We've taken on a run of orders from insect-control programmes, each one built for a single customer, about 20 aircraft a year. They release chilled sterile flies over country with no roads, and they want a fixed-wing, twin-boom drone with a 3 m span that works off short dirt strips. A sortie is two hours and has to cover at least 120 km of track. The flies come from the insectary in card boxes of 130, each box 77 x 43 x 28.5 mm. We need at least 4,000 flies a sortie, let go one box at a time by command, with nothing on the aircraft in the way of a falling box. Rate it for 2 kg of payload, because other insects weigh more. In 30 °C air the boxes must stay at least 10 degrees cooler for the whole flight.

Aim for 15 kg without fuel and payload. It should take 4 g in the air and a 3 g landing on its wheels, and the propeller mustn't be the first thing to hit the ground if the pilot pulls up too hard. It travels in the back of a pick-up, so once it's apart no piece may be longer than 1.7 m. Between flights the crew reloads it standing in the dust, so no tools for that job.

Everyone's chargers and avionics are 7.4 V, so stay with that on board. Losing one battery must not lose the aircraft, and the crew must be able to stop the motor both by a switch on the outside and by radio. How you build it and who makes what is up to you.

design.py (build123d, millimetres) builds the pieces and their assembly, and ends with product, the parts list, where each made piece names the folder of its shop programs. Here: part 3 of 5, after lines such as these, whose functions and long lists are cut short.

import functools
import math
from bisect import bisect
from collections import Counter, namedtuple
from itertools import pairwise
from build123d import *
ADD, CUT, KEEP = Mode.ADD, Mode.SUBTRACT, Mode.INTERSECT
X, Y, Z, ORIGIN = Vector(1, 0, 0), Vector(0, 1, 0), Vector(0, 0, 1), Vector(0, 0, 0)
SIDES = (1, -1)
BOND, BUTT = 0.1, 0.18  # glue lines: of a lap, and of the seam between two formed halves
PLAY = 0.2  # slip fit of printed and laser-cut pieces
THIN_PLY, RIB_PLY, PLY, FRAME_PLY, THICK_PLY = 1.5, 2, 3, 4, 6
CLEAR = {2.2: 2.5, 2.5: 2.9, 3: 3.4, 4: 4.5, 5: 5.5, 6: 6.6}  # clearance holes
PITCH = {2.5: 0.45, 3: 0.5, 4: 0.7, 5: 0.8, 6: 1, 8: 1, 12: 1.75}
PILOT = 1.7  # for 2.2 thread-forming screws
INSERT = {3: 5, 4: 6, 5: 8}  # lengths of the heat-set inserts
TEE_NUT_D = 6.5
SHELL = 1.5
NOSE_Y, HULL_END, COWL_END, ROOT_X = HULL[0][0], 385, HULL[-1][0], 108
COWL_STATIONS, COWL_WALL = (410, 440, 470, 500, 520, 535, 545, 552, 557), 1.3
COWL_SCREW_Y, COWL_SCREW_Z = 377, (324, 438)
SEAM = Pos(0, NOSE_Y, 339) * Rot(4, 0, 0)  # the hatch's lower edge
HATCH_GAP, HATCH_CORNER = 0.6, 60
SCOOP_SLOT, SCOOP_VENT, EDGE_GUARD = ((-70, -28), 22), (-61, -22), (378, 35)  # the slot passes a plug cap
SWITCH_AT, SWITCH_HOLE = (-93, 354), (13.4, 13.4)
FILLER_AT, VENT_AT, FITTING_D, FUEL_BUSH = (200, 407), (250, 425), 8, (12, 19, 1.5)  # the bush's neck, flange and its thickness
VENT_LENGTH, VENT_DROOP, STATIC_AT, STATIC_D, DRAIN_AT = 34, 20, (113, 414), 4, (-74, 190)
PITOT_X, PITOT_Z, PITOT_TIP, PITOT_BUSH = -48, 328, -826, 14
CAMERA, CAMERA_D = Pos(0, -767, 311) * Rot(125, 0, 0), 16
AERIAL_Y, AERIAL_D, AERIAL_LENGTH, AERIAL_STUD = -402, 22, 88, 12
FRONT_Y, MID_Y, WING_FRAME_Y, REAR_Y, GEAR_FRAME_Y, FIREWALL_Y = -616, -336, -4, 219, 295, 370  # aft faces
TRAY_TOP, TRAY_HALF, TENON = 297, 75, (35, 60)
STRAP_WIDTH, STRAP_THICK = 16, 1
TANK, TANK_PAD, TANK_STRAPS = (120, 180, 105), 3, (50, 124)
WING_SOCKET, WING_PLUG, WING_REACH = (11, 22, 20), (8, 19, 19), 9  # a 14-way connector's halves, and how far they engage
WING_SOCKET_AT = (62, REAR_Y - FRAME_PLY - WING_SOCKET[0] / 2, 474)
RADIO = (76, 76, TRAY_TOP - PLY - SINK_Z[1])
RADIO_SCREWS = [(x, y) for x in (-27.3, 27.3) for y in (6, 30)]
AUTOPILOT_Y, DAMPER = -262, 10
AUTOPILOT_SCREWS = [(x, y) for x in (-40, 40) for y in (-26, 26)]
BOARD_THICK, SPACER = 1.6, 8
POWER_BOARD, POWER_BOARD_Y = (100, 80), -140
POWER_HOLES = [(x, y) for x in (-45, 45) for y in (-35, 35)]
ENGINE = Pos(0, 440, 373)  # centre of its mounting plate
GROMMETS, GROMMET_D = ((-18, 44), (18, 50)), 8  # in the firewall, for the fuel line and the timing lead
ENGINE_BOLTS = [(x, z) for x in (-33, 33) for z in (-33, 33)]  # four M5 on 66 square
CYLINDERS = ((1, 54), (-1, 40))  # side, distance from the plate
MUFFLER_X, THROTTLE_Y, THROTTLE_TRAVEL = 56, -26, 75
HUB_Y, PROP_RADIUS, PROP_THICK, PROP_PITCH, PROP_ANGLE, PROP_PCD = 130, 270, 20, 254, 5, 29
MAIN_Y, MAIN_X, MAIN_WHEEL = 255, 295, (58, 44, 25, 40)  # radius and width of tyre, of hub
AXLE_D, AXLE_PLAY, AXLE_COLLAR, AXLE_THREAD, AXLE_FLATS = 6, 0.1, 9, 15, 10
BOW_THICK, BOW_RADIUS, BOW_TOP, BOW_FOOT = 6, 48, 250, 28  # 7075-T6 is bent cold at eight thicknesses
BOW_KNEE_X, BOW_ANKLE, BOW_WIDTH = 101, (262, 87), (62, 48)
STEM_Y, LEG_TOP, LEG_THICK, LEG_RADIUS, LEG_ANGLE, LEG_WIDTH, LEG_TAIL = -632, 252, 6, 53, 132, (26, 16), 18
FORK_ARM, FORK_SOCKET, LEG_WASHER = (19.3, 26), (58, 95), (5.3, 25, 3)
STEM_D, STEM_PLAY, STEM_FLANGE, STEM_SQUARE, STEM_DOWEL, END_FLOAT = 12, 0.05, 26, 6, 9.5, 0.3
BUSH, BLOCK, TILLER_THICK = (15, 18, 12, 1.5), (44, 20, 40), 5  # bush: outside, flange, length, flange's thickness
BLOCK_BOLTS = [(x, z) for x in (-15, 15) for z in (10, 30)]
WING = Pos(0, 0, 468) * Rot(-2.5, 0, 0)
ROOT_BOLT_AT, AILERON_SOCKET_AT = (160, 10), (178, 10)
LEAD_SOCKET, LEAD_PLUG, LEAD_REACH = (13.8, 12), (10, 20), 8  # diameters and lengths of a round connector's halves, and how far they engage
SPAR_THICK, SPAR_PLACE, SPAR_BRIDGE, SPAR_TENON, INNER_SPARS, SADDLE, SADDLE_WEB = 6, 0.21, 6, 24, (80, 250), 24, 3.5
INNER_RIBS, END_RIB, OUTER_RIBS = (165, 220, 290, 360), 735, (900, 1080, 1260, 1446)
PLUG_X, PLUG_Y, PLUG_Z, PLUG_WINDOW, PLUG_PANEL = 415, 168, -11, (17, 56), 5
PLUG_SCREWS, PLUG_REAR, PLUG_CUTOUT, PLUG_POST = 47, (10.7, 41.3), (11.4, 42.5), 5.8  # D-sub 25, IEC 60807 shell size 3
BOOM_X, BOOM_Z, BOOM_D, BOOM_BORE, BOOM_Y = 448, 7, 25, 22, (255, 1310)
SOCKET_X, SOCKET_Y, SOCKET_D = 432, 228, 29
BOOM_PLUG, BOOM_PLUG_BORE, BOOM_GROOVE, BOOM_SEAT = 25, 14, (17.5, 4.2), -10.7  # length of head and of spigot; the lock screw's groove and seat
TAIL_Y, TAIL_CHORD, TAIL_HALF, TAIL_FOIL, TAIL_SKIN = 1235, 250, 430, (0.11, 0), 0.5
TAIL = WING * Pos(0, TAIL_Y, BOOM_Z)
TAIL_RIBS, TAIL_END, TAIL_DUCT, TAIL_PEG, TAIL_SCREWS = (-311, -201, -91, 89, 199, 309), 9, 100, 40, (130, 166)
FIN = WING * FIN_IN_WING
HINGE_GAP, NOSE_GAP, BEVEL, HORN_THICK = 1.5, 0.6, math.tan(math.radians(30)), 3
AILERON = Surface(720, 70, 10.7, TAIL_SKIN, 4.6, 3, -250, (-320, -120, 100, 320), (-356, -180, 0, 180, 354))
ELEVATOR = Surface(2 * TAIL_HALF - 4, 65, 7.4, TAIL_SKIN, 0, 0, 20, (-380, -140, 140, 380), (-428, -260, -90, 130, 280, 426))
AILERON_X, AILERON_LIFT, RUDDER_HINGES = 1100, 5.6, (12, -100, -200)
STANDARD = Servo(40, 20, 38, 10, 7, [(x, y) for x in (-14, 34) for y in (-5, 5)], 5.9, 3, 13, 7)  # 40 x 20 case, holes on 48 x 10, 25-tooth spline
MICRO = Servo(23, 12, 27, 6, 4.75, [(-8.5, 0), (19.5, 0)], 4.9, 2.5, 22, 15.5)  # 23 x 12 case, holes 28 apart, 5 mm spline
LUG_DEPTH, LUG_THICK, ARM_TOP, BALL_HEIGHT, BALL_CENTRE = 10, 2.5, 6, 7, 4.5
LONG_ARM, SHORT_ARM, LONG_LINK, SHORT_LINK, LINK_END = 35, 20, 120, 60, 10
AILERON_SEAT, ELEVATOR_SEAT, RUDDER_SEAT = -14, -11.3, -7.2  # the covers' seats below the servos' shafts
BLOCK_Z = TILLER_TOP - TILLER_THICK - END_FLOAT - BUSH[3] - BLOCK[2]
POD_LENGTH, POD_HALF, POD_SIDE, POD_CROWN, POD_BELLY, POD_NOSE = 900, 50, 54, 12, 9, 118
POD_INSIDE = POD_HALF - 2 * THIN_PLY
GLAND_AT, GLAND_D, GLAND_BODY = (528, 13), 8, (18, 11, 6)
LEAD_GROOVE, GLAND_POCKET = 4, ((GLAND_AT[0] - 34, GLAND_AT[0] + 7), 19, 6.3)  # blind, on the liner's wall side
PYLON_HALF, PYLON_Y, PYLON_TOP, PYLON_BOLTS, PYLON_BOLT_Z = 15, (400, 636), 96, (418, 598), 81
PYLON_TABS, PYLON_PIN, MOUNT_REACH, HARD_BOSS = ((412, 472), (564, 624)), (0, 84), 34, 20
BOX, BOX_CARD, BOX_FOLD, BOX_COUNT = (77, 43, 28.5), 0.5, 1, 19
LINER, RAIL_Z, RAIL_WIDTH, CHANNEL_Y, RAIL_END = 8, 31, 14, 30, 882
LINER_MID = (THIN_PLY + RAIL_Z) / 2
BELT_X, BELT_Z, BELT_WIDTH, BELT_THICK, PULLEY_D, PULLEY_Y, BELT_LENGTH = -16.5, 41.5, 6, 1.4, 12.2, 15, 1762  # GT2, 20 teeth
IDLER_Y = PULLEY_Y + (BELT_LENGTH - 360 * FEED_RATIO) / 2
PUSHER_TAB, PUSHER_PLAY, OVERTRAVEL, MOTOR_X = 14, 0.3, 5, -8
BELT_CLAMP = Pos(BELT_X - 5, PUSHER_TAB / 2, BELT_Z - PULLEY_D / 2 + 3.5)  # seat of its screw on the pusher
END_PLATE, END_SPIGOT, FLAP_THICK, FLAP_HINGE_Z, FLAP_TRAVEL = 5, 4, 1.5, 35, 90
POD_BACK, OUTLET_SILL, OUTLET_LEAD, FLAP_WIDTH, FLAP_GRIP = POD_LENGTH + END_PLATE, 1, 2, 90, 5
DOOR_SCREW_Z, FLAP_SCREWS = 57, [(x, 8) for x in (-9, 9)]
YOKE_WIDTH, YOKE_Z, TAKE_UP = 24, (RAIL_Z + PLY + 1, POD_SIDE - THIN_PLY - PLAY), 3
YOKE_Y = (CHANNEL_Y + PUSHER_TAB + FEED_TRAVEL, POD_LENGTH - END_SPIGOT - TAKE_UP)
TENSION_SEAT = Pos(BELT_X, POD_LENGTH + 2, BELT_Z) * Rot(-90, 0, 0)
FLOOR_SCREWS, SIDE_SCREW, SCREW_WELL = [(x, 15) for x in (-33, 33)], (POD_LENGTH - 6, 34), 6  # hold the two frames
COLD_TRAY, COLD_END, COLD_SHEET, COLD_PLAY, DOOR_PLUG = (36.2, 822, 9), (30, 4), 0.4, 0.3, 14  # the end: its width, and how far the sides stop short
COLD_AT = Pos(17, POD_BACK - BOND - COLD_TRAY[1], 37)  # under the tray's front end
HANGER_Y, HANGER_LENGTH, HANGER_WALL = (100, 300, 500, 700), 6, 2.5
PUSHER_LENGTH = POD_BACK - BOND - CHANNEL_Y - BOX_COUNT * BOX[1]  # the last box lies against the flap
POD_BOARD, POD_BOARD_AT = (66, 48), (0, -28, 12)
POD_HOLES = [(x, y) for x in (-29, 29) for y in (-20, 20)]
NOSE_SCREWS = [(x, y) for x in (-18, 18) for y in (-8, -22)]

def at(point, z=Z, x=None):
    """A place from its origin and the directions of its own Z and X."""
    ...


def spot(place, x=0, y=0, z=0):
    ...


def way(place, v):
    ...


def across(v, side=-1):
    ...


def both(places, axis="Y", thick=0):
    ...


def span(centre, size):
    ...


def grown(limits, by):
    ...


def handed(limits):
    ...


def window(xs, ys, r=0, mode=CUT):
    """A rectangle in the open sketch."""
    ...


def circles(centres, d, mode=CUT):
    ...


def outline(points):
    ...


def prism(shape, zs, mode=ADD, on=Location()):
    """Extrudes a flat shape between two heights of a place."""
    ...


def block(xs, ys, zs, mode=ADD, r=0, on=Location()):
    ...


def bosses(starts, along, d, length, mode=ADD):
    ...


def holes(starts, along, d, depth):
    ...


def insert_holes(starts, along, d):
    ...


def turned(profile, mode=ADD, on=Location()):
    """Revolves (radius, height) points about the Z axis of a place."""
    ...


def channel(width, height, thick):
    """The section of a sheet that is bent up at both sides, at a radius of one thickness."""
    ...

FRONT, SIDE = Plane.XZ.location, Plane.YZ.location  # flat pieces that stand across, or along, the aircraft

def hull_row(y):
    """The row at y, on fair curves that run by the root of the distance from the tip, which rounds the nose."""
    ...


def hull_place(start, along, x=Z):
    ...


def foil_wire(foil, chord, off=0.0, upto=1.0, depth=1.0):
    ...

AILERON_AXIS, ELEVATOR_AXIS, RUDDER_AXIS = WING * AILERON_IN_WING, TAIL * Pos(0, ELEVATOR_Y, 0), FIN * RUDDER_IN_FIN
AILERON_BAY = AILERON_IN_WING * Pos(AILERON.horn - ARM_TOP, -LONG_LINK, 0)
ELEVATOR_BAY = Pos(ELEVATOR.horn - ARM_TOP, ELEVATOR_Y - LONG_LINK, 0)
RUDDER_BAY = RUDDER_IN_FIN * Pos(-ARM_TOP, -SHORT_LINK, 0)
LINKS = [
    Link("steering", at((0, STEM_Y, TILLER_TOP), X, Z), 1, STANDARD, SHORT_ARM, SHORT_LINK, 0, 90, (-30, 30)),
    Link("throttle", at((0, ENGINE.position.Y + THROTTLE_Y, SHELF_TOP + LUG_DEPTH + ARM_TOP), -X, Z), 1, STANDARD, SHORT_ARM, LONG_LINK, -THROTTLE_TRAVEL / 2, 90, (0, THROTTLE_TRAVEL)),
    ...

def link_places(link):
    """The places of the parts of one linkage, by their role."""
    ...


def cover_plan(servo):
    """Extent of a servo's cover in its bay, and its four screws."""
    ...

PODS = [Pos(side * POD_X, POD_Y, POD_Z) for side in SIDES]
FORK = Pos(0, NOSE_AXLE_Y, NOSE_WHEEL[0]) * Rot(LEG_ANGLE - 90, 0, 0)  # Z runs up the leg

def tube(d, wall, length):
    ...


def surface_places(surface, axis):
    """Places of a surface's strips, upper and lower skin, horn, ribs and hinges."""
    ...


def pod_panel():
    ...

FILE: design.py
def make_pod_deck():
    with BuildPart() as deck:
        add(pod_panel())
        for ys in PYLON_TABS:
            for xs in handed((PYLON_HALF, PYLON_HALF + PLY)):
                block(grown(xs, BOND), grown(ys, BOND), (0, THIN_PLY), CUT)
    return deck.part


def cap_section(height):
    """The cambered section of a foam cap, on its flat side."""
    r = height - 3
    with BuildSketch() as section:
        with BuildLine():
            Polyline((-POD_HALF, r + 0.5), (-POD_HALF, 0), (POD_HALF, 0), (POD_HALF, r + 0.5))
            ThreePointArc((POD_HALF, r + 0.5), (0, height), (-POD_HALF, r + 0.5))
        make_face()
        fillet(section.vertices().group_by(Axis.Y)[-1], r)
    return section.sketch


def pod_section():
    with BuildSketch() as section:
        window(span(0, 2 * POD_HALF), (0, POD_SIDE), mode=ADD)
        add(Pos(0, POD_SIDE) * cap_section(POD_CROWN))
        add(Rot(0, 0, 180) * cap_section(POD_BELLY))
    return section.sketch


def pylon_slot():
    """The pylon's cheeks and front stand in this slot; the foam between them stays."""
    half, ys = PYLON_HALF + PLY + 0.5, grown(PYLON_Y, 2.5)
    with BuildSketch() as slot:
        window((-half, half), (ys[0], PYLON_Y[0] + THICK_PLY + 1), 3.2, ADD)
        for xs in handed((half - 7, half)):
            window(xs, ys, 3.2, ADD)
    return slot.sketch


def make_top_cap():
    with BuildPart() as cap:
        prism(cap_section(POD_CROWN), (-POD_LENGTH, 0), on=FRONT)
        prism(pylon_slot(), (0, POD_CROWN), CUT)
    return cap.part


def make_belly_cap():
    with BuildPart() as cap:
        prism(cap_section(POD_BELLY), (-POD_LENGTH, 0), on=FRONT)
        holes(FLOOR_SCREWS, Z, SCREW_WELL, POD_BELLY)
    return cap.part


def make_liner():
    """Insulates the channel's side, and shuts the boxes' open ends"""
    with BuildPart() as liner:
        block((CHANNEL_Y, POD_LENGTH), (THIN_PLY, RAIL_Z), (0, LINER))
    return liner.part


def make_inboard_liner():
    """The lead and its connector lie in the side that is glued to the wall"""
    ys, width, depth = GLAND_POCKET
    with BuildPart() as liner:
        add(make_liner())
        block((CHANNEL_Y, ys[1] - 5), span(LINER_MID, LEAD_GROOVE), (LINER - LEAD_GROOVE, LINER), CUT)
        block(ys, span(LINER_MID, width), (LINER - depth, LINER), CUT, 2.5)
    return liner.part


def make_upper_liner():
    with BuildPart() as liner:
        block((CHANNEL_Y, RAIL_END), (RAIL_Z + PLY, POD_SIDE - THIN_PLY - BOND), (0, LINER))
    return liner.part


def make_cold_tray():
    """Spreads the packs' cold along the whole row, catches their drip, and draws out aft with the door"""
    width, length, height = COLD_TRAY
    with BuildPart() as tray:
        prism(Pos(10, 0) * channel(20, height, COLD_SHEET), span(0, COLD_END[0]), on=SIDE)
        block(span(0, width), (COLD_END[1], 20), (0, height), CUT)
        prism(channel(width, height, COLD_SHEET), (-length, -COLD_END[1]), on=FRONT)
    return tray.part


def make_tray_hanger():
    """Glued under the deck. Its aft side is flared to lead the cold tray in"""
    half, top = COLD_TRAY[0] / 2 + COLD_PLAY, POD_SIDE - THIN_PLY - COLD_AT.position.Z
    with BuildPart() as hanger:
        block(grown((-half, half), HANGER_WALL), (0, HANGER_LENGTH), (-HANGER_WALL, top))
        block((-half, half), (0, HANGER_LENGTH), (0, top - HANGER_WALL), CUT)
        chamfer(hanger.faces().sort_by(Axis.Y)[-1].inner_wires()[0].edges(), HANGER_WALL - 0.9)
    return hanger.part


def make_rail():
    with BuildPart() as rail:  # holds the boxes down and guides the pusher
        block(span(0, RAIL_WIDTH), (CHANNEL_Y, RAIL_END), (0, PLY))
    return rail.part


def make_pylon_cheek():
    with BuildPart() as cheek:
        with BuildSketch() as side:
            window(PYLON_Y, (POD_SIDE, PYLON_TOP + 1), mode=ADD)
            fillet(side.vertices().group_by(Axis.Y)[-1], 4)
            for ys in PYLON_TABS:
                window(ys, (POD_SIDE - THIN_PLY, POD_SIDE), mode=ADD)
            circles([(y, PYLON_BOLT_Z) for y in PYLON_BOLTS], CLEAR[5])
        extrude(amount=PLY)
    return cheek.part


def make_pylon_front():
    with BuildPart() as front:
        with BuildSketch():
            window(span(0, 2 * PYLON_HALF), (POD_SIDE, PYLON_TOP - 2), mode=ADD)
            circles([PYLON_PIN], 3.1)
        extrude(amount=THICK_PLY)
    return front.part


def make_pod_mount():
    """Hangs from a hard point; the pylon's cheeks are screwed to its ends."""
    z = PYLON_BOLT_Z - PYLON_TOP
    with BuildPart() as mount:
        block(span(0, 2 * PYLON_HALF), (-8, 8), (z - 8, 0))
        block((-9, 9), (0, MOUNT_REACH + 9), (-14, 0), r=5)
        holes([(0, MOUNT_REACH, 0)], -Z, CLEAR[5], 14)
        holes([(0, MOUNT_REACH, -8)], -Z, 10, 6)
        for side in SIDES:
            insert_holes([(side * PYLON_HALF, 0, z)], -X * side, 5)
    return mount.part


NOSE_ROWS = [(0, 1), (20, 0.985), (45, 0.93), (70, 0.82), (90, 0.67), (104, 0.5), (113, 0.31), (POD_NOSE - 1, 0.15), (POD_NOSE, 0.05)]  # distance ahead, size
NOSE_SEAT = -6.2  # of the four screws under the nose


def make_pod_nose():
    centre, tip = (POD_SIDE + POD_CROWN - POD_BELLY) / 2, 33
    rim = (Pos(0, -centre) * pod_section()).face().outer_wire()

    def body(rows):
        return Solid.make_loft([Pos(0, -y, tip + (centre - tip) * size) * FRONT * rim.transform_geometry(Matrix([[size, 0, 0, 0], [0, size, 0, 0], [0, 0, size, 0]])) for y, size in rows])
    with BuildPart() as nose:
        add(body(NOSE_ROWS))
        add(body([(0.99 * y - 0.6, 0.965 * size) for y, size in NOSE_ROWS]), mode=CUT)
        bosses([(x, y, NOSE_SEAT - 1.2) for x, y in NOSE_SCREWS], Z, 9, 3)
        holes([(x, y, 0) for x, y in NOSE_SCREWS], -Z, CLEAR[2.2], 12)
        holes([(x, y, NOSE_SEAT) for x, y in NOSE_SCREWS], -Z, 5, 6)
    return nose.part


HOME_SWITCH, COUNTER = at((-24, CHANNEL_Y - 1, 16), Y, X), at((-34.5, POD_LENGTH - 10, RAIL_Z + PLY + 1), -Z, Y)

def make_motor_frame():
    """Closes the case's front, and carries the gearmotor, the home sensor, the board and the nose. It draws out with belt, pusher and yoke"""
    xs, zs = span(0, 2 * (POD_INSIDE - PLAY)), (THIN_PLY, POD_SIDE - THIN_PLY - PLAY)
    posts = [(x, POD_BOARD_AT[1] + y, POD_BOARD_AT[2]) for x, y in POD_HOLES]
    with BuildPart() as frame:
        block(xs, (0, 2), zs)
        block(xs, (0, CHANNEL_Y - BOND), (zs[0], zs[0] + 1.5))
        block((MOTOR_X - 2, MOTOR_X), (0, CHANNEL_Y), zs)  # its aft edge is the pusher's home stop
        block(span(HOME_SWITCH.position.X, 14), (CHANNEL_Y - 9, CHANNEL_Y - 1), (zs[0], 21))
        block((-34, 34), (-53, 1), (5, 7))
        block((-34, 34), (-2, 0), (0, 7))  # bears the belt's pull on the floor's edge
        bosses([(x, y, zs[0]) for x, y in FLOOR_SCREWS], Z, 6, 7)
        holes(FLOOR_SCREWS, Z, PILOT, 10)
        bosses(posts, -Z, 6, 6)
        bosses([(x, y, NOSE_SEAT + 1.8) for x, y in NOSE_SCREWS], Z, 6, 10)
        holes(posts, -Z, PILOT, 8)
        holes([(x, y, NOSE_SEAT) for x, y in NOSE_SCREWS], Z, PILOT, 15)
        holes([(MOTOR_X, PULLEY_Y, BELT_Z)], -X, 7.2, 2)
        holes([(MOTOR_X, y, BELT_Z) for y in span(PULLEY_Y, 15)], -X, CLEAR[2.5], 2)
        block(span(0, 10 + PLAY), span(0, 6 + PLAY), (-10, 1), CUT, on=HOME_SWITCH)
        for ways in ((-45.5, MOTOR_X - 5), (MOTOR_X + 3, 45.5)):
            block(ways, (9, 48), (-2, 0), CUT, 2, FRONT)
    return frame.part


def make_end_frame():
    """The pod's white end plate, with the outlet, the cold tray's window, the yoke's guide and the counter's seat."""
    zs, spigot, half, sill = YOKE_Z, POD_LENGTH - END_SPIGOT, BOX[0] / 2 + 1, THIN_PLY - 0.5
    mouth = [(half, POD_LENGTH), (half, POD_BACK - OUTLET_LEAD), (half + OUTLET_LEAD, POD_BACK)]
    with BuildPart() as frame:
        prism(pod_section(), (-POD_BACK, -POD_LENGTH), on=FRONT)
        block(span(0, 2 * (POD_INSIDE - PLAY)), (spigot, POD_LENGTH), zs)
        block(span(BELT_X, YOKE_WIDTH + 5), (IDLER_Y + 8, spigot), zs)
        block(span(BELT_X, YOKE_WIDTH + 2 * PLAY), (IDLER_Y, spigot), zs, CUT)
        for side in SIDES:
            block((side * (POD_INSIDE - 7), side * POD_INSIDE), (SIDE_SCREW[0] - 4, POD_LENGTH), (RAIL_Z + PLAY, SIDE_SCREW[1] + 4))
            holes([(side * POD_INSIDE, *SIDE_SCREW)], -X * side, PILOT, 7)
        block(span(COUNTER.position.X, 9), (RAIL_END + 1, spigot), (zs[0], zs[0] + 5))
        block(span(0, 10 + PLAY), span(0, 6 + PLAY), (-10, 1), CUT, on=COUNTER)
        holes([TENSION_SEAT.position], -Y, CLEAR[3], 8)
        holes([TENSION_SEAT.position], Y, 6.4, END_PLATE)
        prism(outline(mouth + [(-x, y) for x, y in mouth[::-1]]), (sill, RAIL_Z + 1), CUT)
        block(span(0, 2 * (half + OUTLET_LEAD)), (POD_LENGTH + OUTLET_SILL, POD_BACK), (-POD_BELLY - 1, sill), CUT)  # a box falls before its step ends
        block(span(0, COLD_TRAY[0] + 2 * COLD_PLAY), (0, POD_LENGTH), grown((0, COLD_TRAY[2]), COLD_PLAY), CUT, on=COLD_AT)
        holes([(FLAP_SCREWS[0][0], POD_BACK, FLAP_HINGE_Z + FLAP_SCREWS[0][1])], -Y, 5.5 + PLAY, END_PLATE + 0.5)
        holes([(0, POD_BACK, DOOR_SCREW_Z)], -Y, 4, END_PLATE)
    return frame.part


def make_pod_door():
    """Carries the flap and the cold tray. One thumb screw frees it, and the pod lies open for boxes and packs"""
    width, length, height = COLD_TRAY
    pilots = [(x, POD_BACK + FLAP_THICK, FLAP_HINGE_Z + z) for x, z in FLAP_SCREWS]
    with BuildPart() as door:
        block((-22, 39), (FLAP_HINGE_Z + 0.5, DOOR_SCREW_Z + 6), (-POD_BACK - FLAP_THICK, -POD_BACK), r=2, on=FRONT)
        block(span(0, width - 2 * COLD_SHEET - PLAY), (COLD_SHEET + BOND, height), (-length - 1, DOOR_PLUG - length), r=1, on=COLD_AT * FRONT)
        bosses(pilots[:1], -Y, 5.5, FLAP_THICK + END_PLATE)
        holes(pilots, -Y, PILOT, DOOR_PLUG + 2)
        holes([(0, POD_BACK, DOOR_SCREW_Z)], Y, CLEAR[3], FLAP_THICK)
    return door.part


def make_idler_yoke():
    """A screw through the end plate draws it aft to tension the belt. Its prongs are the pusher's far stop"""
    xs = span(BELT_X, YOKE_WIDTH)
    with BuildPart() as yoke:
        block(xs, YOKE_Y, YOKE_Z, r=1)
        block(span(BELT_X, 10), (YOKE_Y[0], IDLER_Y + 9), YOKE_Z, CUT)
        holes([(xs[0], IDLER_Y, BELT_Z)], X, 3.2, 8)
        holes([(xs[1], IDLER_Y, BELT_Z)], -X, 4, 8)
        holes([(BELT_X, YOKE_Y[1], BELT_Z)], -Y, 4, 8)
    return yoke.part


def make_flap():
    """Its lower edge hangs free behind the sill, as a grip"""
    with BuildPart() as flap:
        block(span(0, FLAP_WIDTH), (THIN_PLY - FLAP_GRIP, RAIL_Z + 1.5), (0, FLAP_THICK), r=3)
    return flap.part


def make_pusher():
    """Slides on the floor under the rails; a screw draws its slit tab shut on the belt's two ends"""
    belt = BELT_Z - PULLEY_D / 2
    with BuildPart() as pusher:
        block(span(0, BOX[0] - 2), (0, PUSHER_LENGTH), (THIN_PLY + PLAY, RAIL_Z - PUSHER_PLAY), r=2)
        block(span(0, 2 * (POD_INSIDE - RAIL_WIDTH - PUSHER_PLAY)), (0, PUSHER_LENGTH - 11), (RAIL_Z - 1, RAIL_Z + 2), r=2)
        block((BELT_X - 8.5, BELT_X + 5), (0, PUSHER_TAB), (RAIL_Z, BELT_CLAMP.position.Z))
        block((BELT_X - 9, BELT_X + BELT_WIDTH / 2 + BOND), (0, PUSHER_TAB), (belt - BELT_THICK, belt), CUT)
        for start in ((-35.5, PUSHER_TAB), (BELT_X, 2)):
            block((start[0], 35.5), (start[1], PUSHER_LENGTH - 2), (0, RAIL_Z - 3), CUT, 2)
        block((-28, 28), (PUSHER_TAB + 3, PUSHER_LENGTH - 14), (0, 40), CUT, 2)
        holes([BELT_CLAMP.position], -Z, PILOT, 12)
        holes([BELT_CLAMP.position], -Z, CLEAR[2.2], 4)
    return pusher.part


def make_fly_box():
    """A card sleeve, open at both sides"""
    with BuildPart() as box:
        with BuildSketch(Plane.YZ):
            window((0, BOX[1]), (0, BOX[2]), BOX_FOLD + BOX_CARD, ADD)
            window(grown((0, BOX[1]), -BOX_CARD), grown((0, BOX[2]), -BOX_CARD), BOX_FOLD)
            window(span(BOX[1] / 2, 0.4), span(BOX[2], 4))
        extrude(amount=BOX[0] / 2, both=True)
    return box.part


def make_pod_board():
    with BuildPart() as board:
        block(span(0, POD_BOARD[0]), span(0, POD_BOARD[1]), (0, BOARD_THICK))
        holes(POD_HOLES, Z, 2.7, BOARD_THICK)
    return board.part


# ======== Bought units ========

def make_servo(servo):
    case = -servo.shaft, servo.length - servo.shaft
    with BuildPart() as unit:
        block(case, span(0, servo.width), (-servo.height, -1.5), r=1.5)
        block(grown(case, servo.lug), span(0, servo.width - 1), (-LUG_DEPTH, LUG_THICK - LUG_DEPTH), r=1.5)
        bosses([ORIGIN], -Z, 11, 2)
        holes([ORIGIN], -Z, 6.06, 6)
        holes([(x, y, 0) for x, y in servo.holes], -Z, CLEAR[2.2], LUG_DEPTH)
    return unit.part


def spline(d):
    """The 25-tooth servo spline."""
    return outline([tuple(spot(Rot(0, 0, 7.2 * k), d / 2 - 0.3 * (k % 2)))[:2] for k in range(50)])


def make_servo_output(servo):
    with BuildPart() as shaft:
        bosses([ORIGIN], -Z, 6, 6)
        prism(spline(servo.spline), (0, 4))
        holes([Z * 4], -Z, servo.screw, 7)
    return shaft.part


def make_servo_arm(servo, length):
    with BuildPart() as arm:
        prism(outline([(0, -4.5), (length, -3.4), (length, 3.4), (0, 4.5)]), (3, ARM_TOP))
        bosses([(length, 0, 3)], Z, 7, 3)
        bosses([Z * 0.5], Z, 10, ARM_TOP - 0.5)
        prism(spline(servo.spline + 0.04), (0, 4), CUT)
        holes([ORIGIN], Z, servo.screw + PLAY, ARM_TOP)
        holes([X * length], Z, 3, ARM_TOP)
    return arm.part


def make_link_ball():
    with BuildPart() as ball:
        turned([(1.55, 0), (3.2, 0), (3.2, 2.4), (2.7, 2.4), (2.7, 6.6), (3.2, 6.6), (3.2, BALL_HEIGHT), (1.55, BALL_HEIGHT)])
    return ball.part


def make_link_eye():
    with BuildPart() as eye:
        bosses([Z * (BALL_CENTRE - 2)], Z, 8.5, 4)
        block((0, 7), (-2, 2), span(BALL_CENTRE, 3.6))
        bosses([(6, 0, BALL_CENTRE)], X, 5.5, 12)
        holes([ORIGIN], Z, 5.46, 10)
        holes([(8, 0, BALL_CENTRE)], X, 3, 10)
    return eye.part


def hinge_half(size, side):
    d, length = size
    with BuildPart() as half:
        turned([(0, d), (d / 2, d), (d / 2, length - d), (d / 5, length), (0, length)], on=at(ORIGIN, Y * side))
        with BuildSketch(Plane.YZ):
            Circle(d / 3)
            window((0, side * d), span(0, 0.6 * d), mode=ADD)
        extrude(amount=d * (0.15 if side > 0 else 0.36), both=True)
    return half.part


def make_hinge_fork(size):
    d = size[0]
    with BuildPart() as fork:
        add(hinge_half(size, -1))
        block(span(0, 0.3 * d + 0.1), span(0, d), span(0, d), CUT)
        bosses([-X * d / 4], X, d / 4, d / 2)
    return fork.part


def make_hinge_tongue(size):
    d = size[0]
    with BuildPart() as tongue:
        add(hinge_half(size, 1))
        holes([-X * d], X, d / 4 + 0.06, 2 * d)
    return tongue.part


def make_tyre(wheel):
    radius, width, rim, _ = wheel
    with BuildPart() as tyre:
        with BuildSketch(Plane.XZ) as section:
            window((rim, radius), span(0, width), mode=ADD)
            fillet(section.vertices().group_by(Axis.X)[-1], 0.44 * width)
            fillet(section.vertices().group_by(Axis.X)[0], 0.16 * width)
            crown = (radius - 0.44 * width, 0.06 * width)
            circles([(crown[0] + 0.44 * width * math.cos(a), side * (crown[1] + 0.44 * width * math.sin(a))) for a in (0.03, 0.3, 0.57) for side in SIDES], 1.4)
        revolve(axis=Axis.Z)
    return tyre.part


def make_hub(wheel):
    _, width, rim, length = wheel
    half = [(AXLE_D / 2, length / 2), (6, length / 2), (7, length / 2 - 6), (rim - 3, length / 2 - 7), (rim - 2, 0.38 * width), (rim, 0.38 * width)]
    with BuildPart() as hub:
        turned(half + [(r, -z) for r, z in half[::-1]])
    return hub.part


def make_bush():
    outside, flange, length, thick = BUSH
    with BuildPart() as bush:
        turned([(STEM_D / 2, thick - 0.8), (STEM_D / 2 + 0.8, thick), (flange / 2, thick), (flange / 2, 0), (outside / 2, 0), (outside / 2, thick - length), (STEM_D / 2, thick - length)])
    return bush.part


def make_engine():
    """A 40 cc flat twin with a rear carburettor"""
    with BuildPart() as engine:
        block((-40, 40), (-40, 40), (-5, 0), r=7, on=FRONT)
        turned([(0, 0), (27, 0), (27, 78), (19, 88), (17, 106), (0, 106)], on=at(ORIGIN, Y))
        block((-15, 15), (-38, 0), (-15, 15), r=3)
        bosses([-Y * 38], -Y, 22, 8)
        for side, y in CYLINDERS:
            head = at((0, y, 0), X * side, Y)
            turned([(0, 0), (19, 0), (19, 80), (7, 80), (7, 88), (4, 88), (4, 100), (0, 100)], on=head)
            for x in range(34, 80, 6):
                block((-26, 26), (-25, 25), (x, x + 2), r=9, on=head)
            block(span(side * MUFFLER_X, 19), span(y, 42), (-26, -10))
            holes([(side * MUFFLER_X, y + dy, -26) for dy in (-16, 16)], Z, 4, 10)
            holes([(side * MUFFLER_X, y, -26)], Z, 13, 8)
        holes([(x, 0, z) for x, z in ENGINE_BOLTS], Y, CLEAR[5], 5)
        holes([Y * 106], -Y, 15.06, 40)
        holes([-Y * 46], Y, 15, 14)
        holes([(0, THROTTLE_Y, 15)], -Z, 5.06, 14)
    return engine.part


PROP_BOLTS = [spot(Rot(0, 0, a), PROP_PCD / 2) for a in range(45, 360, 90)]


def make_crankshaft():
    """Its propeller hub, with the 10 mm pilot."""
    with BuildPart() as shaft:
        turned([(0, -64), (7.5, -64), (7.5, -23.8), (16, -23.8), (20, -16), (20, 0), (5, 0), (5, PROP_THICK + 3), (4, PROP_THICK + 4), (0, PROP_THICK + 4)])
        holes(PROP_BOLTS, -Z, 5, 14)
    return shaft.part


def make_throttle_lever():
    """Z = 0 is its upper face."""
    with BuildPart() as lever:
        with BuildSketch():
            with Locations((SHORT_ARM / 2, 0)):
                SlotCenterToCenter(SHORT_ARM, 8)
            circles([(SHORT_ARM, 0)], 3)
        extrude(amount=-3)
        turned([(0, -3), (3.8, -3), (3.8, -12.9), (2.5, -12.9), (2.5, -26), (0, -26)])
    return lever.part


def make_muffler():
    with BuildPart() as can:
        block((-17, 17), (-32, 0), (-30, 30), r=8, on=FRONT)
        bosses([(0, 30, -14)], Y, 14, 40)
        holes([(0, 70, -14)], -Y, 12, 45)
        holes([ORIGIN], -Z, 13, 14)
        holes([(0, y, 0) for y in (-16, 16)], -Z, CLEAR[4], 32)
    return can.part


def make_plug_cap():
    """Z runs along the spark plug, X toward the lead."""
    with BuildPart() as cap:
        turned([(0, 36), (7, 36), (9, 34), (9, 0), (4, 0), (4, 12.5), (0, 12.5)])
        bosses([(0, 0, 28)], X, 11, 24)
    return cap.part


def make_propeller():
    blade = [(10, 30, 14, 12), (45, 38, 10, 21), (85, 45, 7, None), (140, 47, 5.5, None), (200, 38, 4, None), (245, 26, 2.5, None), (PROP_RADIUS, 13, 1.4, None)]  # radius, chord, depth, angle
    with BuildPart() as propeller:
        bosses([ORIGIN], Z, 44, PROP_THICK)
        one = Solid.make_loft([Pos(r, 0, PROP_THICK / 2) * Rot(angle or math.degrees(math.atan2(PROP_PITCH, 2 * math.pi * r)), 0, 0) * SIDE
                               * Pos(-0.45 * chord, 0) * foil_wire((depth / chord, -0.02), chord, 0.3) for r, chord, depth, angle in blade])
        for angle in (0, 180):
            add(Rot(0, 0, angle) * one)
        holes([ORIGIN], Z, 10.1, PROP_THICK)
        holes(PROP_BOLTS, Z, 5.2, PROP_THICK)
    return propeller.part


def make_prop_plate():
    with BuildPart() as plate:
        turned([(5.05, 0), (20, 0), (20, 4), (5.05, 4)])
        holes(PROP_BOLTS, Z, CLEAR[5], 4)
    return plate.part


def make_bobbin(d, height, thread, stud, depth=5.5):
    """A rubber mount or a spacer: a stud below, a tapped hole above."""
    with BuildPart() as bobbin:
        turned([(0, -stud), (thread / 2, -stud), (thread / 2, 0), (d / 2, 0), (d / 2, height), (0, height)])
        holes([Z * height], -Z, thread, depth)
    return bobbin.part


def make_brick(size, r=3):
    """A battery, a cold pack, a fuse holder or a potted module."""
    with BuildPart() as brick:
        Box(*size, align=(Align.CENTER, Align.CENTER, Align.MIN))
        fillet(brick.edges(), r)
    return brick.part


def make_tank():
    with BuildPart() as tank:
        add(make_brick(TANK, 12))
        bosses([(0, 62, TANK[2])], Z, 34, 16)
    return tank.part


def make_strap(width, height, r):
    """Round a load of that size and the plywood under it."""
    with BuildPart() as strap:
        with BuildSketch(Plane.XZ) as loop:
            window(span(0, width), (-PLY, height), mode=ADD)
            fillet(loop.vertices().group_by(Axis.Y)[-1], r)
            inside = loop.face()
            offset(amount=STRAP_THICK)
            add(inside, mode=CUT)
        extrude(amount=STRAP_WIDTH / 2, both=True)
    return strap.part


def make_autopilot():
    with BuildPart() as unit:
        block((-46, 46), (-34, 34), (0, 2), r=5)
        block((-31.5, 31.5), (-34, 34), (2, 40), r=4)
        bosses([(0, 34, 22)], Y, 18, 14)  # main socket
        bosses([(x, -34, 22) for x in (-20, -10, 0, 20)], -Y, 6, 8)  # pitot, static port, satellite aerial, radio
        holes(AUTOPILOT_SCREWS, Z, CLEAR[3], 2)
    return unit.part


def make_radio():
    with BuildPart() as unit:
        block(span(0, RADIO[0]), span(0, RADIO[1]), (0, RADIO[2]), r=4)
        holes(RADIO_SCREWS, Z, CLEAR[3], RADIO[2])
    return unit.part


def make_aerial():
    r = AERIAL_D / 2
    with BuildPart() as aerial:
        turned([(0, -AERIAL_LENGTH), (r - 2, -AERIAL_LENGTH), (r, 2 - AERIAL_LENGTH), (r, 0), (AERIAL_STUD / 2, 0), (AERIAL_STUD / 2, 12), (0, 12)])
    return aerial.part


def make_satellite_aerial():
    with BuildPart() as puck:
        turned([(0, 0), (22, 0), (22, 8), (17, 13), (0, 14)])
    return puck.part


def make_pitot():
    """From its tip aft."""
    with BuildPart() as probe:
        turned([(0.8, 0), (1.4, 0), (2, 2), (2, 124), (0.8, 124)])
    return probe.part


def make_pitot_bush():
    r = PITOT_BUSH / 2
    with BuildPart() as bush:
        turned([(2, 86), (r - 2, 86), (r, 88), (r, 116), (2, 116)])
    return bush.part


def make_camera():
    r = CAMERA_D / 2
    with BuildPart() as camera:
        turned([(0, -0.5), (r - 3, -0.5), (r - 2, 0.5), (r, 0.5), (r, -22), (0, -22)])
    return camera.part


def make_switch(hole):
    depth, width = (size - PLAY for size in hole)
    with BuildPart() as switch:
        block(span(0, width + 2.8), span(0, depth + 2.8), (0, 2), r=1.5)
        block(span(0, width), span(0, depth), (-15, 0), r=3.2)
        prism(outline([(-5, 2), (5, 2), (5, 6), (0, 3.5), (-5, 3)]), (-5, 5), on=FRONT)
        prism(outline([(-width / 2 - 0.5, -SHELL - 0.4), (-width / 2, -7), (width / 2, -7), (width / 2 + 0.5, -SHELL - 0.4)]), (-2, 2), on=FRONT)
    return switch.part


def make_fitting(inside, tube_length=0):
    """A flanged feed-through: the fuel filler, or the vent with its tube, which drips clear of the shell."""
    r, slant = FITTING_D / 2, Z.rotate(Axis.Y, VENT_DROOP)
    with BuildPart() as fitting:
        turned([(0, -inside), (r, -inside), (r, 0), (r + 1.5, 0), (r + 1.5, 2), (r - 0.5, 4), (0, 4)])
        if tube_length:
            bosses([Z], slant, 4, tube_length)
            holes([Z], slant, 2.2, tube_length)
        holes([-Z * inside], Z, 3, inside + 2)
    return fitting.part


def make_static_port():
    r = STATIC_D / 2
    with BuildPart() as port:
        turned([(0.6, -9), (r, -9), (r, 0), (r + 1, 0), (r + 0.6, 0.8), (0.6, 0.8)])
    return port.part


def make_grommet(wall):
    r = GROMMET_D / 2
    with BuildPart() as grommet:
        turned([(2.6, -1.5), (r + 1, -1.5), (r + 1, 0), (r, 0), (r, wall), (r + 1, wall), (r + 1, wall + 1.5), (2.6, wall + 1.5)])
    return grommet.part


def make_edge_guard():
    """Keeps the cowl's edge off an ignition lead."""
    with BuildPart() as guard:
        block(span(0, COWL_WALL + 2.7), (-1.5, 6), span(0, EDGE_GUARD[1]), r=1.2)
        block(span(0, COWL_WALL + 0.7), (0, 7), span(0, EDGE_GUARD[1]), CUT)
    return guard.part


def make_cable_entry():
    """Its body lies inside the pod's wall, and its lead leaves at a right angle, along X."""
    length, width, thick = GLAND_BODY
    with BuildPart() as entry:
        block((-width / 2, length - width / 2), span(0, width), (-2 * THIN_PLY - thick, -2 * THIN_PLY), r=3)
        bosses([Z * 6], -Z, GLAND_D, 6 + 2 * THIN_PLY)
    return entry.part


def make_wing_plug(play=0):
    """From the socket's mouth, Z runs out along the plug's leads."""
    thick, width, length = WING_PLUG
    with BuildPart() as plug:
        block(span(0, thick + play), span(0, width + play), (-WING_REACH, length - WING_REACH))
        prism(outline([(0, -7), (thick / 2, -7), (thick / 2 + 0.6 + play, play - 4), (0, play - 4)]), span(0, 4 + play), on=FRONT)  # latch and key
    return plug.part


def make_wing_socket():
    with BuildPart() as socket:
        block(span(0, WING_SOCKET[0]), span(0, WING_SOCKET[1]), (-WING_SOCKET[2], 0))
        add(make_wing_plug(BOND), mode=CUT)
    return socket.part


def make_lead_plug(play=0):
    r = (LEAD_PLUG[0] + play) / 2
    with BuildPart() as plug:
        bosses([-Z * LEAD_REACH], Z, 2 * r, LEAD_PLUG[1])
        prism(outline([(0, -6), (r - 0.3, -6), (r + 0.6, play - 3), (0, play - 3)]), span(0, 3 + play), on=FRONT)  # latch and key
    return plug.part


def make_lead_socket():
    with BuildPart() as socket:
        bosses([ORIGIN], -Z, *LEAD_SOCKET)
        add(make_lead_plug(BOND), mode=CUT)
    return socket.part


def make_pod_socket():
    """D-sub 25, its flange on z = 0 and its shell downward."""
    with BuildPart() as socket:
        block(span(0, 12.5), span(0, 53), (-1, 0), r=1)
        block(span(0, 8), span(0, 38.4), (-7, 0), r=2.5)
        block(*(span(0, size) for size in PLUG_REAR), (0, 4.5), r=2.5)
        holes([(0, y, 0) for y in span(0, PLUG_SCREWS)], -Z, 3.1, 1)
    return socket.part


HOOD_FACE, HOOD_SHOULDER = -1 - PLUG_POST, -32


def make_pod_plug():
    half = [(27, HOOD_FACE), (27, HOOD_SHOULDER), (19.5, HOOD_SHOULDER), (9, -44)]
    with BuildPart() as plug:
        prism(outline(half + [(-y, z) for y, z in half[::-1]]), (-7, 7), on=SIDE)
        fillet(plug.edges().filter_by(Axis.Z), 3)
        bosses([-Z * 44], -Z, 10, 8)
        block(span(0, 9.4), span(0, 39.8), (HOOD_FACE, -1.2), r=3.2)
        block(span(0, 8.1), span(0, 38.5), (-7.1, 0), CUT, 2.5)
        holes([(0, y, 0) for y in span(0, PLUG_SCREWS)], -Z, 3.2, -HOOD_SHOULDER)
    return plug.part


def make_jack_post():
    with BuildPart() as post:
        add(make_nut(3, 4.8, PLUG_POST))
        bosses([Z * 0.5], -Z, 3, 11.5)
    return post.part


def make_knurled_screw(length, knob, height):
    with BuildPart() as screw:
        turned([*shank(3, length), (knob / 2, 0), (knob / 2, height - 0.6), (knob / 2 - 0.6, height), (0, height)])
    return screw.part


def make_gearmotor():
    with BuildPart() as motor:
        turned([(0, -53), (10, -53), (10, 0), (3.5, 0), (3.5, 1), (0, 1)])
        holes([Z], -Z, 4.06, 9)
        holes([(x, 0, 0) for x in (-7.5, 7.5)], -Z, 2.5, 5)
    return motor.part


def make_gearmotor_shaft():
    with BuildPart() as shaft:
        bosses([-Z * 8], Z, 4, 28)
        block((1.5, 3), (-3, 3), (3, 20), CUT)
    return shaft.part


def pulley_rim(bore):
    r, half = PULLEY_D / 2, BELT_WIDTH / 2 + 0.5
    return [(bore, half + 1), (8, half + 1), (8, half), (r, half), (r, -half), (8, -half), (8, -half - 1), (bore, -half - 1)]


def make_pulley():
    with BuildPart() as pulley:
        turned(pulley_rim(2.01))
        turned([(2.01, 4), (6.5, 4), (6.5, 11.5), (2.01, 11.5)])
        holes([Z * 8], X, 3, 7)
    return pulley.part


def make_idler():
    with BuildPart() as idler:
        turned(pulley_rim(3.03))
    return idler.part


def make_idler_core():
    with BuildPart() as core:
        turned([(1.55, -5), (3.6, -5), (3.6, -4.6), (3, -4.6), (3, 4.6), (3.6, 4.6), (3.6, 5), (1.55, 5)])
    return core.part


def make_belt():
    with BuildPart() as belt:
        with BuildSketch():
            SlotCenterToCenter(IDLER_Y - PULLEY_Y, PULLEY_D + 2 * BELT_THICK)
            SlotCenterToCenter(IDLER_Y - PULLEY_Y, PULLEY_D, mode=CUT)
        extrude(amount=BELT_WIDTH / 2, both=True)
    return belt.part


def make_sensor():
    with BuildPart() as sensor:
        block((-5, 5), (-3, 3), (-8, 0))
    return sensor.part


def make_fixed_leaf():
    with BuildPart() as leaf:
        block((-13, 13), (-2, -1.4), (2.2, 12))
        for xs in handed((6.1, 13)):
            block(xs, (-2, -1.4), (0, 3))
            bosses([X * min(xs)], X, 3.8, 6.9)
        bosses([-X * 7], X, 1.5, 14)
        holes([(x, -2, z) for x, z in FLAP_SCREWS], Y, CLEAR[2.2], 1)
    return leaf.part


def make_moving_leaf():
    with BuildPart() as leaf:
        block((-13, 13), (-2, -1.4), (-14, -2.2))
        block((-6, 6), (-2, -1.4), (-3, 0))
        bosses([-X * 6], X, 3.8, 12)
        holes([-X * 6], X, 1.56, 12)
    return leaf.part


# ======== Standard parts ========

def hex_socket(top, flats, depth):
    prism(outline([tuple(spot(Rot(0, 0, a), flats / math.sqrt(3)))[:2] for a in range(0, 360, 60)]), (top - depth, top), CUT)


def shank(d, length):
    return [(0, -length), (0.38 * d, -length), (d / 2, 0.12 * d - length), (d / 2, 0)]


def make_cap_screw(d, length):
    """ISO 4762"""
    r = {3: 5.5, 4: 7, 5: 8.5}[d] / 2
    with BuildPart() as screw:
        turned([*shank(d, length), (r, 0), (r, 0.9 * d), (0.9 * r, d), (0, d)])
        hex_socket(d, 0.8 * d, 0.55 * d)
    return screw.part


def make_button_screw(d, length):
    """ISO 7380"""
    with BuildPart() as screw:
        turned([*shank(d, length), (0.95 * d, 0), (0.95 * d, 0.08 * d), (0.86 * d, 0.22 * d), (0.39 * d, 0.55 * d), (0, 0.55 * d)])
        hex_socket(0.55 * d, 0.6 * d, 0.35 * d)
    return screw.part


def make_tapping_screw(length):
    with BuildPart() as screw:
        turned([(0, -length), (0.2, -length), (1.1, 1.76 - length), (1.1, 0), (2.1, 0), (2.1, 1.06), (1.4, 1.83), (0, 1.83)])
    return screw.part


def make_thumb_screw():
    with BuildPart() as screw:
        turned([*shank(5, 10), (9, 0), (11, 2), (11, 8), (10, 9), (0, 9)])
        holes([spot(Rot(0, 0, a), 12.5) for a in range(0, 360, 45)], Z, 5, 9)
    return screw.part


def make_nut(d, flats, height, collar=0):
    with BuildPart() as nut:
        with BuildSketch():
            RegularPolygon(flats / 2, 6, major_radius=False)
        extrude(amount=height)
        if collar:
            bosses([Z * height], Z, 0.88 * flats, collar)
        holes([ORIGIN], Z, d, height + collar)
    return nut.part


def make_washer(bore, outside, thick):
    return tube(outside, (outside - bore) / 2, thick)


def make_insert(d, length=None):
    with BuildPart() as insert:
        bosses([ORIGIN], -Z, d + 1, length or INSERT[d])
        holes([ORIGIN], -Z, d, INSERT[d])
    return insert.part


def make_tee_nut():
    with BuildPart() as nut:
        turned([(2.5, -5.5), (TEE_NUT_D / 2, -5.5), (TEE_NUT_D / 2, 0), (7.5, 0), (7.5, 1.2), (2.5, 1.2)])
    return nut.part


def make_clip():
    """DIN 6799, size 5"""
    with BuildPart() as clip:
        add(make_washer(5, 11, 0.7))
        block((0, 6), (-2.05, 2.05), (0, 1), CUT)
    return clip.part


def make_pin(d, length, along=Z):
    """A dowel upward, or a threaded rod or set screw downward."""
    with BuildPart() as pin:
        bosses([ORIGIN], along, d, length)
        chamfer(pin.edges().filter_by(GeomType.CIRCLE), d / 10)
    return pin.part


# ======== Places that several pieces share ========

def flat(x):
    """A flat piece that stands along the aircraft with its first face at x."""
    return Pos(x, 0, 0) * SIDE


def frame_at(y):
    return Pos(0, y, 0) * FRONT


def in_pods(*places):
    return [pod * place for pod in PODS for place in places]


def by_pod(place_of):
    """One copy in each pod, from the side that the pod hangs on."""
    return [pod * place_of(side) for pod, side in zip(PODS, SIDES)]


def lifted(places, z):
    return [p * Pos(0, 0, z) for p in places]


DOWN = Rot(180, 0, 0)
SILL_TOP = SEAM * Pos(0, 0, HATCH_GAP)
AILERON_PARTS, ELEVATOR_PARTS = surface_places(AILERON, AILERON_AXIS), surface_places(ELEVATOR, ELEVATOR_AXIS)
COWL_SEATS = both([at((ROOT_X, COWL_SCREW_Y, z), X, Y) for z in COWL_SCREW_Z])
STANDOFFS = [at((x, FIREWALL_Y, ENGINE.position.Z + z), Y, X) for x, z in ENGINE_BOLTS]
MUFFLERS = [ENGINE * Pos(side * MUFFLER_X, y, -26) for side, y in CYLINDERS]
PLUG_CAPS = [ENGINE * at((side * 88, y, 0), X * side, -Y) for side, y in CYLINDERS]
DAMPERS = [Pos(x, AUTOPILOT_Y + y, TRAY_TOP) for x, y in AUTOPILOT_SCREWS]
SPACERS = [Pos(x, POWER_BOARD_Y + y, TRAY_TOP) for x, y in POWER_HOLES]
BLOCK_SEATS = [at((x, FRONT_Y, BLOCK_Z + z), Y, X) for x, z in BLOCK_BOLTS]
MAIN_AXLES = both(at((BOW_ANKLE[0] + BOW_THICK / 2, MAIN_Y, MAIN_WHEEL[0]), X, Y))
MAIN_WHEELS = both(at((MAIN_X, MAIN_Y, MAIN_WHEEL[0]), X, Y))
NOSE_AXLE = at(FORK.position, X, Y)
NOSE_AXLE_ENDS = both(NOSE_AXLE * Pos(0, 0, FORK_ARM[1]))
LEG_SEAT = Pos(0, STEM_Y, LEG_TOP - LEG_THICK) * DOWN
KEEL_Z = hull_row(AERIAL_Y)[0]
BAY_SCREWS = [p for bay, servo, seat, sides in ((TAIL * ELEVATOR_BAY, STANDARD, ELEVATOR_SEAT, 1), (WING * AILERON_BAY, STANDARD, AILERON_SEAT, 2), (FIN * RUDDER_BAY, MICRO, RUDDER_SEAT, 2))
              for p in both([bay * Pos(x, y, seat - 1.2) * DOWN for x, y in cover_plan(servo)[2]])[:4 * sides]]
RUDDER_PIVOTS = both([RUDDER_AXIS * Pos(x, 0, 0) for x in RUDDER_HINGES], "X")
TAIL_SEATS = both([TAIL * at((TAIL_HALF, y, 0), X, Y) for y in TAIL_SCREWS])
HINGE_BLOCKS = [p * Pos(0, -HINGE_GAP - spar, 0) for forks, spar in ((both(AILERON_PARTS["forks"], "X"), SPAR_THICK), (ELEVATOR_PARTS["forks"], FRAME_PLY)) for p in forks]
ROOT_SEATS = both(WING * at((ROOT_X - SHELL - BOND - PLY, *ROOT_BOLT_AT), -X, Y))
BOOM_LOCKS = both(WING * Pos(BOOM_X, BOOM_Y[0] - BOOM_PLUG / 2, BOOM_SEAT) * DOWN)
POD_SOCKETS = both(WING * Pos(PLUG_X, PLUG_Y, PLUG_Z), "X")
JACKS = [socket * Pos(0, y, 0) * DOWN for socket in POD_SOCKETS for y in span(0, PLUG_SCREWS)]
WING_SOCKETS = both(at(WING_SOCKET_AT, X, -Y))
# The mouths of the round sockets: in the booms, for the ailerons, for the elevator
LEAD_SOCKETS = [*both(WING * at((BOOM_X, BOOM_Y[0] - BOOM_PLUG, BOOM_Z), -Y, X)), *both(WING * at((SOCKET_X + LEAD_SOCKET[1], *AILERON_SOCKET_AT), X, Y)),
                TAIL * at((TAIL_HALF + LEAD_REACH - LEAD_SOCKET[1], TAIL_DUCT, 0), -X, Y)]
GLANDS = by_pod(lambda side: at((-side * POD_HALF, *GLAND_AT), -X * side, -Y))
MOTOR = at((MOTOR_X, PULLEY_Y, BELT_Z), -X, Y)
PULLEY = at((BELT_X, PULLEY_Y, BELT_Z), -X, Y)
IDLER = at((BELT_X, IDLER_Y, BELT_Z), -X, Y)
FILLER, VENT, STATIC_PORT = (hull_place((-200, *place), X, -Z) * Pos(0, 0, BOND) for place in (FILLER_AT, VENT_AT, STATIC_AT))
SWITCH, MASTER_SWITCH = (hull_place((-200 * side, *SWITCH_AT), X * side) for side in SIDES)


# ======== Words for the product's description ========

def copies(name, *numbers):
    """copies("Rib", 4) is Rib-1 to Rib-4, and copies("Rib", 3, 4) the last two."""
    first, last = numbers if len(numbers) == 2 else (1, numbers[0])
    return [f"{name}-{k}" for k in range(first, last + 1)]


def share(name, count, k):
    """The k-th set of count copies."""
    return copies(name, count * (k - 1) + 1, count * k)


def listed(names):
    return [names] if isinstance(names, str) else list(names)


def joined(how, names, others):
    return [[a, b, how] for a in listed(names) for b in listed(others)]


def paired(how, names, others):
    return [[a, b, how] for a, b in zip(names, others)]


def put(names, source=None, travel=30):
    return {"put": listed(names), **({"from": source.normalized(), "travel": travel} if source is not None else {})}


def group(name, *steps):
    return {"group": name, "steps": list(steps)}


def made(material, finish, *names):
    return {name: {"folder": name.lower().replace(" ", "_"), "material": material, "finish": finish} for name in names}


def bought(what, grams, finish, material="aluminium 6061-T6", **more):
    return {"bought": what, "grams": grams, "finish": finish, "material": material, **more}

def thread(d, start, end, male=False):
    return {"male": male, "d": d, "pitch": PITCH[d], "from": Vector(start), "to": Vector(end)}


def bobbin_threads(height, d, stud, depth=5.5):
    return [thread(d, ORIGIN, -Z * stud, True), thread(d, Z * height, Z * (height - depth))]


def cable(d, finish, *corners):
    """A lead along straight runs, with a bend of four diameters at each corner."""
    points = [Vector(p) for p in corners]
    runs = [(b - a).normalized() for a, b in zip(points, points[1:])]
    through = [(points[0], runs[0])]
    for corner, before, after in zip(points[1:], runs, runs[1:]):
        back = max(4 * d * math.tan(math.radians(before.get_angle(after)) / 2), 2)
        through += [(corner - before * back, before), (corner + after * back, after)]
    return {"d": d, "finish": finish, "through": [["airframe", p, run] for p, run in (*through, (points[-1], runs[-1]))]}


def link_copies():
    """The copies in each linkage, by role."""
    taken, found = Counter(), {}

    def take(name, count=1):
        taken[name] += count
        return copies(name, taken[name] - count + 1, taken[name])
    for link in LINKS:
        servo = "Servo" if link.servo is STANDARD else "Rudder servo"
        arm, screw = ("Rudder arm", "Rudder arm screw") if link.servo is MICRO else ("Long arm" if link.arm == LONG_ARM else "Short arm", "Arm screw")
        found[link.name] = {"case": take(servo), "output": take(servo + " output"), "screws": take("Servo screw", len(link.servo.holes)),
                            "arm": take(arm), "arm screw": take(screw),
                            "rod": take("Long pushrod" if link.length == LONG_LINK else "Short pushrod"),
                            "balls": take("Link ball", 2), "eyes": take("Link eye", 2), "ball screws": take("Link screw", 2)}
    return found


LINKED = link_copies()
LINK = {link.name: link for link in LINKS}


def link_way(name, v=X):
    return across(way(LINK[name].frame, v), LINK[name].side)


def servo_steps(name):
    """A servo drops into its cut-out, and takes its screws and its arm."""
    c = LINKED[name]
    return [put(c["case"] + c["output"], Z, 50), put(c["screws"], Z, 14), put(c["arm"], Z, 10), put(c["arm screw"], Z, 10)]


def rod_steps(name, *between):
    """The pushrod is screwed together, then on to arm and horn."""
    c, out, aft = LINKED[name], link_way(name), link_way(name, Y)
    return [group(name + " rod", put(c["rod"]), put([c["eyes"][0], c["balls"][0]], -aft, 12), put([c["eyes"][1], c["balls"][1]], aft, 12)),
            {"put": [f"@{name} rod"], "path": {"steering": [out * 5, -aft * 135, out * 80], "throttle": [out, aft * 160]}.get(name, [out * 3, link_way(name, -Z) * 40])},
            *between, put(c["ball screws"], out, 12)]


def link_joints(link):
    places, axis = link_places(link), link_way(link.name) * link.side
    hinge = lambda name, on, place: {"name": name, "type": "hinge", "on": on, "moves": name, "at": place.position, "axis": axis}
    return [{**hinge(link.name, "airframe", places["pivot"][0]), "range": link.travel},
            hinge(link.name + " servo", "airframe", places["arm"][0]),
            hinge(link.name + " rod", link.name + " servo", places["balls"][0] * Pos(0, 0, BALL_CENTRE))]


def link_bodies(name, driven):
    c = LINKED[name]
    return {name: [*driven, c["balls"][1], c["ball screws"][1]],
            name + " servo": [*c["output"], *c["arm"], *c["arm screw"], c["balls"][0], c["ball screws"][0]],
            name + " rod": c["rod"] + c["eyes"]}


def surface_copies(kind, k, surface, hinge_set):
    return {"nose": f"{kind} nose-{k}", "skins": [f"{kind} upper skin-{k}", f"{kind} lower skin-{k}"],
            "ribs": [*share(kind + " rib", len(surface.ribs), k), f"{kind} horn-{k}"], "blocks": share(kind + " block", 4, k), "strip": f"{kind} trailing edge-{k}",
            "seats": share("Hinge block", 4, hinge_set), "forks": share("Hinge fork", 4, hinge_set), "tongues": share("Hinge tongue", 4, hinge_set)}


SURFACES = {"port aileron": surface_copies("Aileron", 1, AILERON, 1), "starboard aileron": surface_copies("Aileron", 2, AILERON, 2),
            "elevator": surface_copies("Elevator", 1, ELEVATOR, 3)}
HANDS = ((1, "Port", 1), (2, "Starboard", -1))


def surface_joins(c):
    return [*joined("glue", c["nose"], c["skins"] + c["ribs"] + c["blocks"] + c["tongues"]), *joined("glue", c["skins"], [*c["ribs"], *c["blocks"], c["strip"]]),
            *paired("glue", c["tongues"], c["blocks"]), *paired("glue", c["forks"], c["seats"])]


def surface_steps(name):
    c, aft, up = SURFACES[name], link_way(name, Y), link_way(name, Z)
    return [group(name, put(c["nose"]), put(c["ribs"] + c["blocks"], aft), put(c["strip"], aft), put(c["skins"][0], up), put(c["skins"][1], aft - up * 0.1, 80),
                  *(put(hinge, -way(AILERON_PARTS["nose"] if "aileron" in name else ELEVATOR_AXIS, Y) if LINK[name].side > 0 else -across(way(AILERON_PARTS["nose"], Y)))
                    for hinge in zip(c["tongues"], c["forks"]))),
            put("@" + name, aft, 90)]


def bay_steps(name, cover, k):
    """The servo goes on its cover, and the cover into the bay."""
    c, out, down = LINKED[name], link_way(name), link_way(name, -Z)
    return [group(name + " servo", put(c["case"] + c["output"]), put(c["arm"], out, 10), put(c["arm screw"], out, 10)),
            group(name + " cover", put(cover), put(f"@{name} servo", -down, 50), put(c["screws"], out, 14)),
            put(f"@{name} cover", down, 50), put(share("Bay screw", 4, k), down, 12), *rod_steps(name)]


def wing_joins(k, hand):
    inner, outer = ([f"{hand} {panel} {face} skin-1" for face in ("upper", "lower")] for panel in ("inner", "outer"))
    ribs, socket, spars = [f"Outer rib {n}-{k}" for n in "ABCD"], f"{hand} boom socket-1", [f"Inner front spar-{k}", f"Inner rear spar-{k}"]
    inner_ribs, root_ribs = [f"Root rib-{k}", *share("Inner rib", len(INNER_RIBS), k), socket], [f"Joint rib-{k}", f"Sleeve rib-{k}"]
    inner_nose, outer_nose = f"Inner leading edge-{k}", f"{hand} leading edge-1"
    return [*joined("glue", inner, [*inner_ribs, *spars, inner_nose, f"Inner trailing edge-{k}"]),
            *joined("glue", [f"Inner sleeve-{k}", *spars, inner_nose], inner_ribs),
            *joined("glue", socket, [f"Wing dowel-{k}", f"Lead socket-{k + 2}"]), *joined("press", [f"Lock insert-{k}", f"Boom insert-{k}"], socket),
            [f"Plug pad-{k}", inner[1], "glue"], [f"Root nut-{k}", f"Root rib-{k}", "press"],
            *joined("glue", outer, [*root_ribs, *ribs, f"Main spar-{k}", f"Aileron spar-{k}", outer_nose, f"Outer trailing edge-{k}", f"{hand} hard point-1", f"{hand} wing tip-1"]),
            *joined("glue", [f"Outer sleeve-{k}", f"Main spar-{k}"], [*root_ribs, f"{hand} hard point-1"]),
            *joined("glue", [f"Main spar-{k}", f"Aileron spar-{k}"], ribs), *joined("glue", outer_nose, root_ribs + ribs), [f"{hand} servo frame-1", outer[1], "glue"],
            *joined("press", share("Wing insert", 2, k), f"{hand} hard point-1"), *joined("glue", share("Hinge fork", 4, k) + share("Hinge block", 4, k), f"Aileron spar-{k}")]


def inner_steps(k, hand, side):
    out, up, aft, name = X * side, way(WING, Z), way(WING, Y), hand.lower()
    return [group(name + " socket", put(f"{hand} boom socket-1"), put([f"Lock insert-{k}", f"Boom insert-{k}"], -up), put(f"Lead socket-{k + 2}", -out), put(f"Wing dowel-{k}", out, 40)),
            group(name + " pad", put(f"Plug pad-{k}"), put(f"Pod socket-{k}", -up), put(share("Socket screw", 2, k), -up), put(share("Socket nut", 2, k), up)),
            group(name + " inner panel", put(f"Inner sleeve-{k}"), put(share("Inner rib", len(INNER_RIBS), k), -out, 270),
                  put([f"Inner front spar-{k}", f"Inner rear spar-{k}"], up, 60), put(f"Root rib-{k}", -out), put(f"Root nut-{k}", out), put(f"@{name} socket", out, 50),
                  put(f"Inner leading edge-{k}", -aft), put(f"{hand} inner lower skin-1", -up), put(f"Inner trailing edge-{k}", up), put(f"@{name} pad", up, 60),
                  put(f"{hand} inner upper skin-1", up, 50)),
            put(f"@{name} inner panel", out, 640), *({"put": [f"Root {piece}-{k}"], "path": [-out * 50, Z * 60]} for piece in ("washer", "screw")),
            {"put": [f"Wing plug-{k}"], "path": [out * 11, -Y * 25, -out * 20, Z * 60]}]
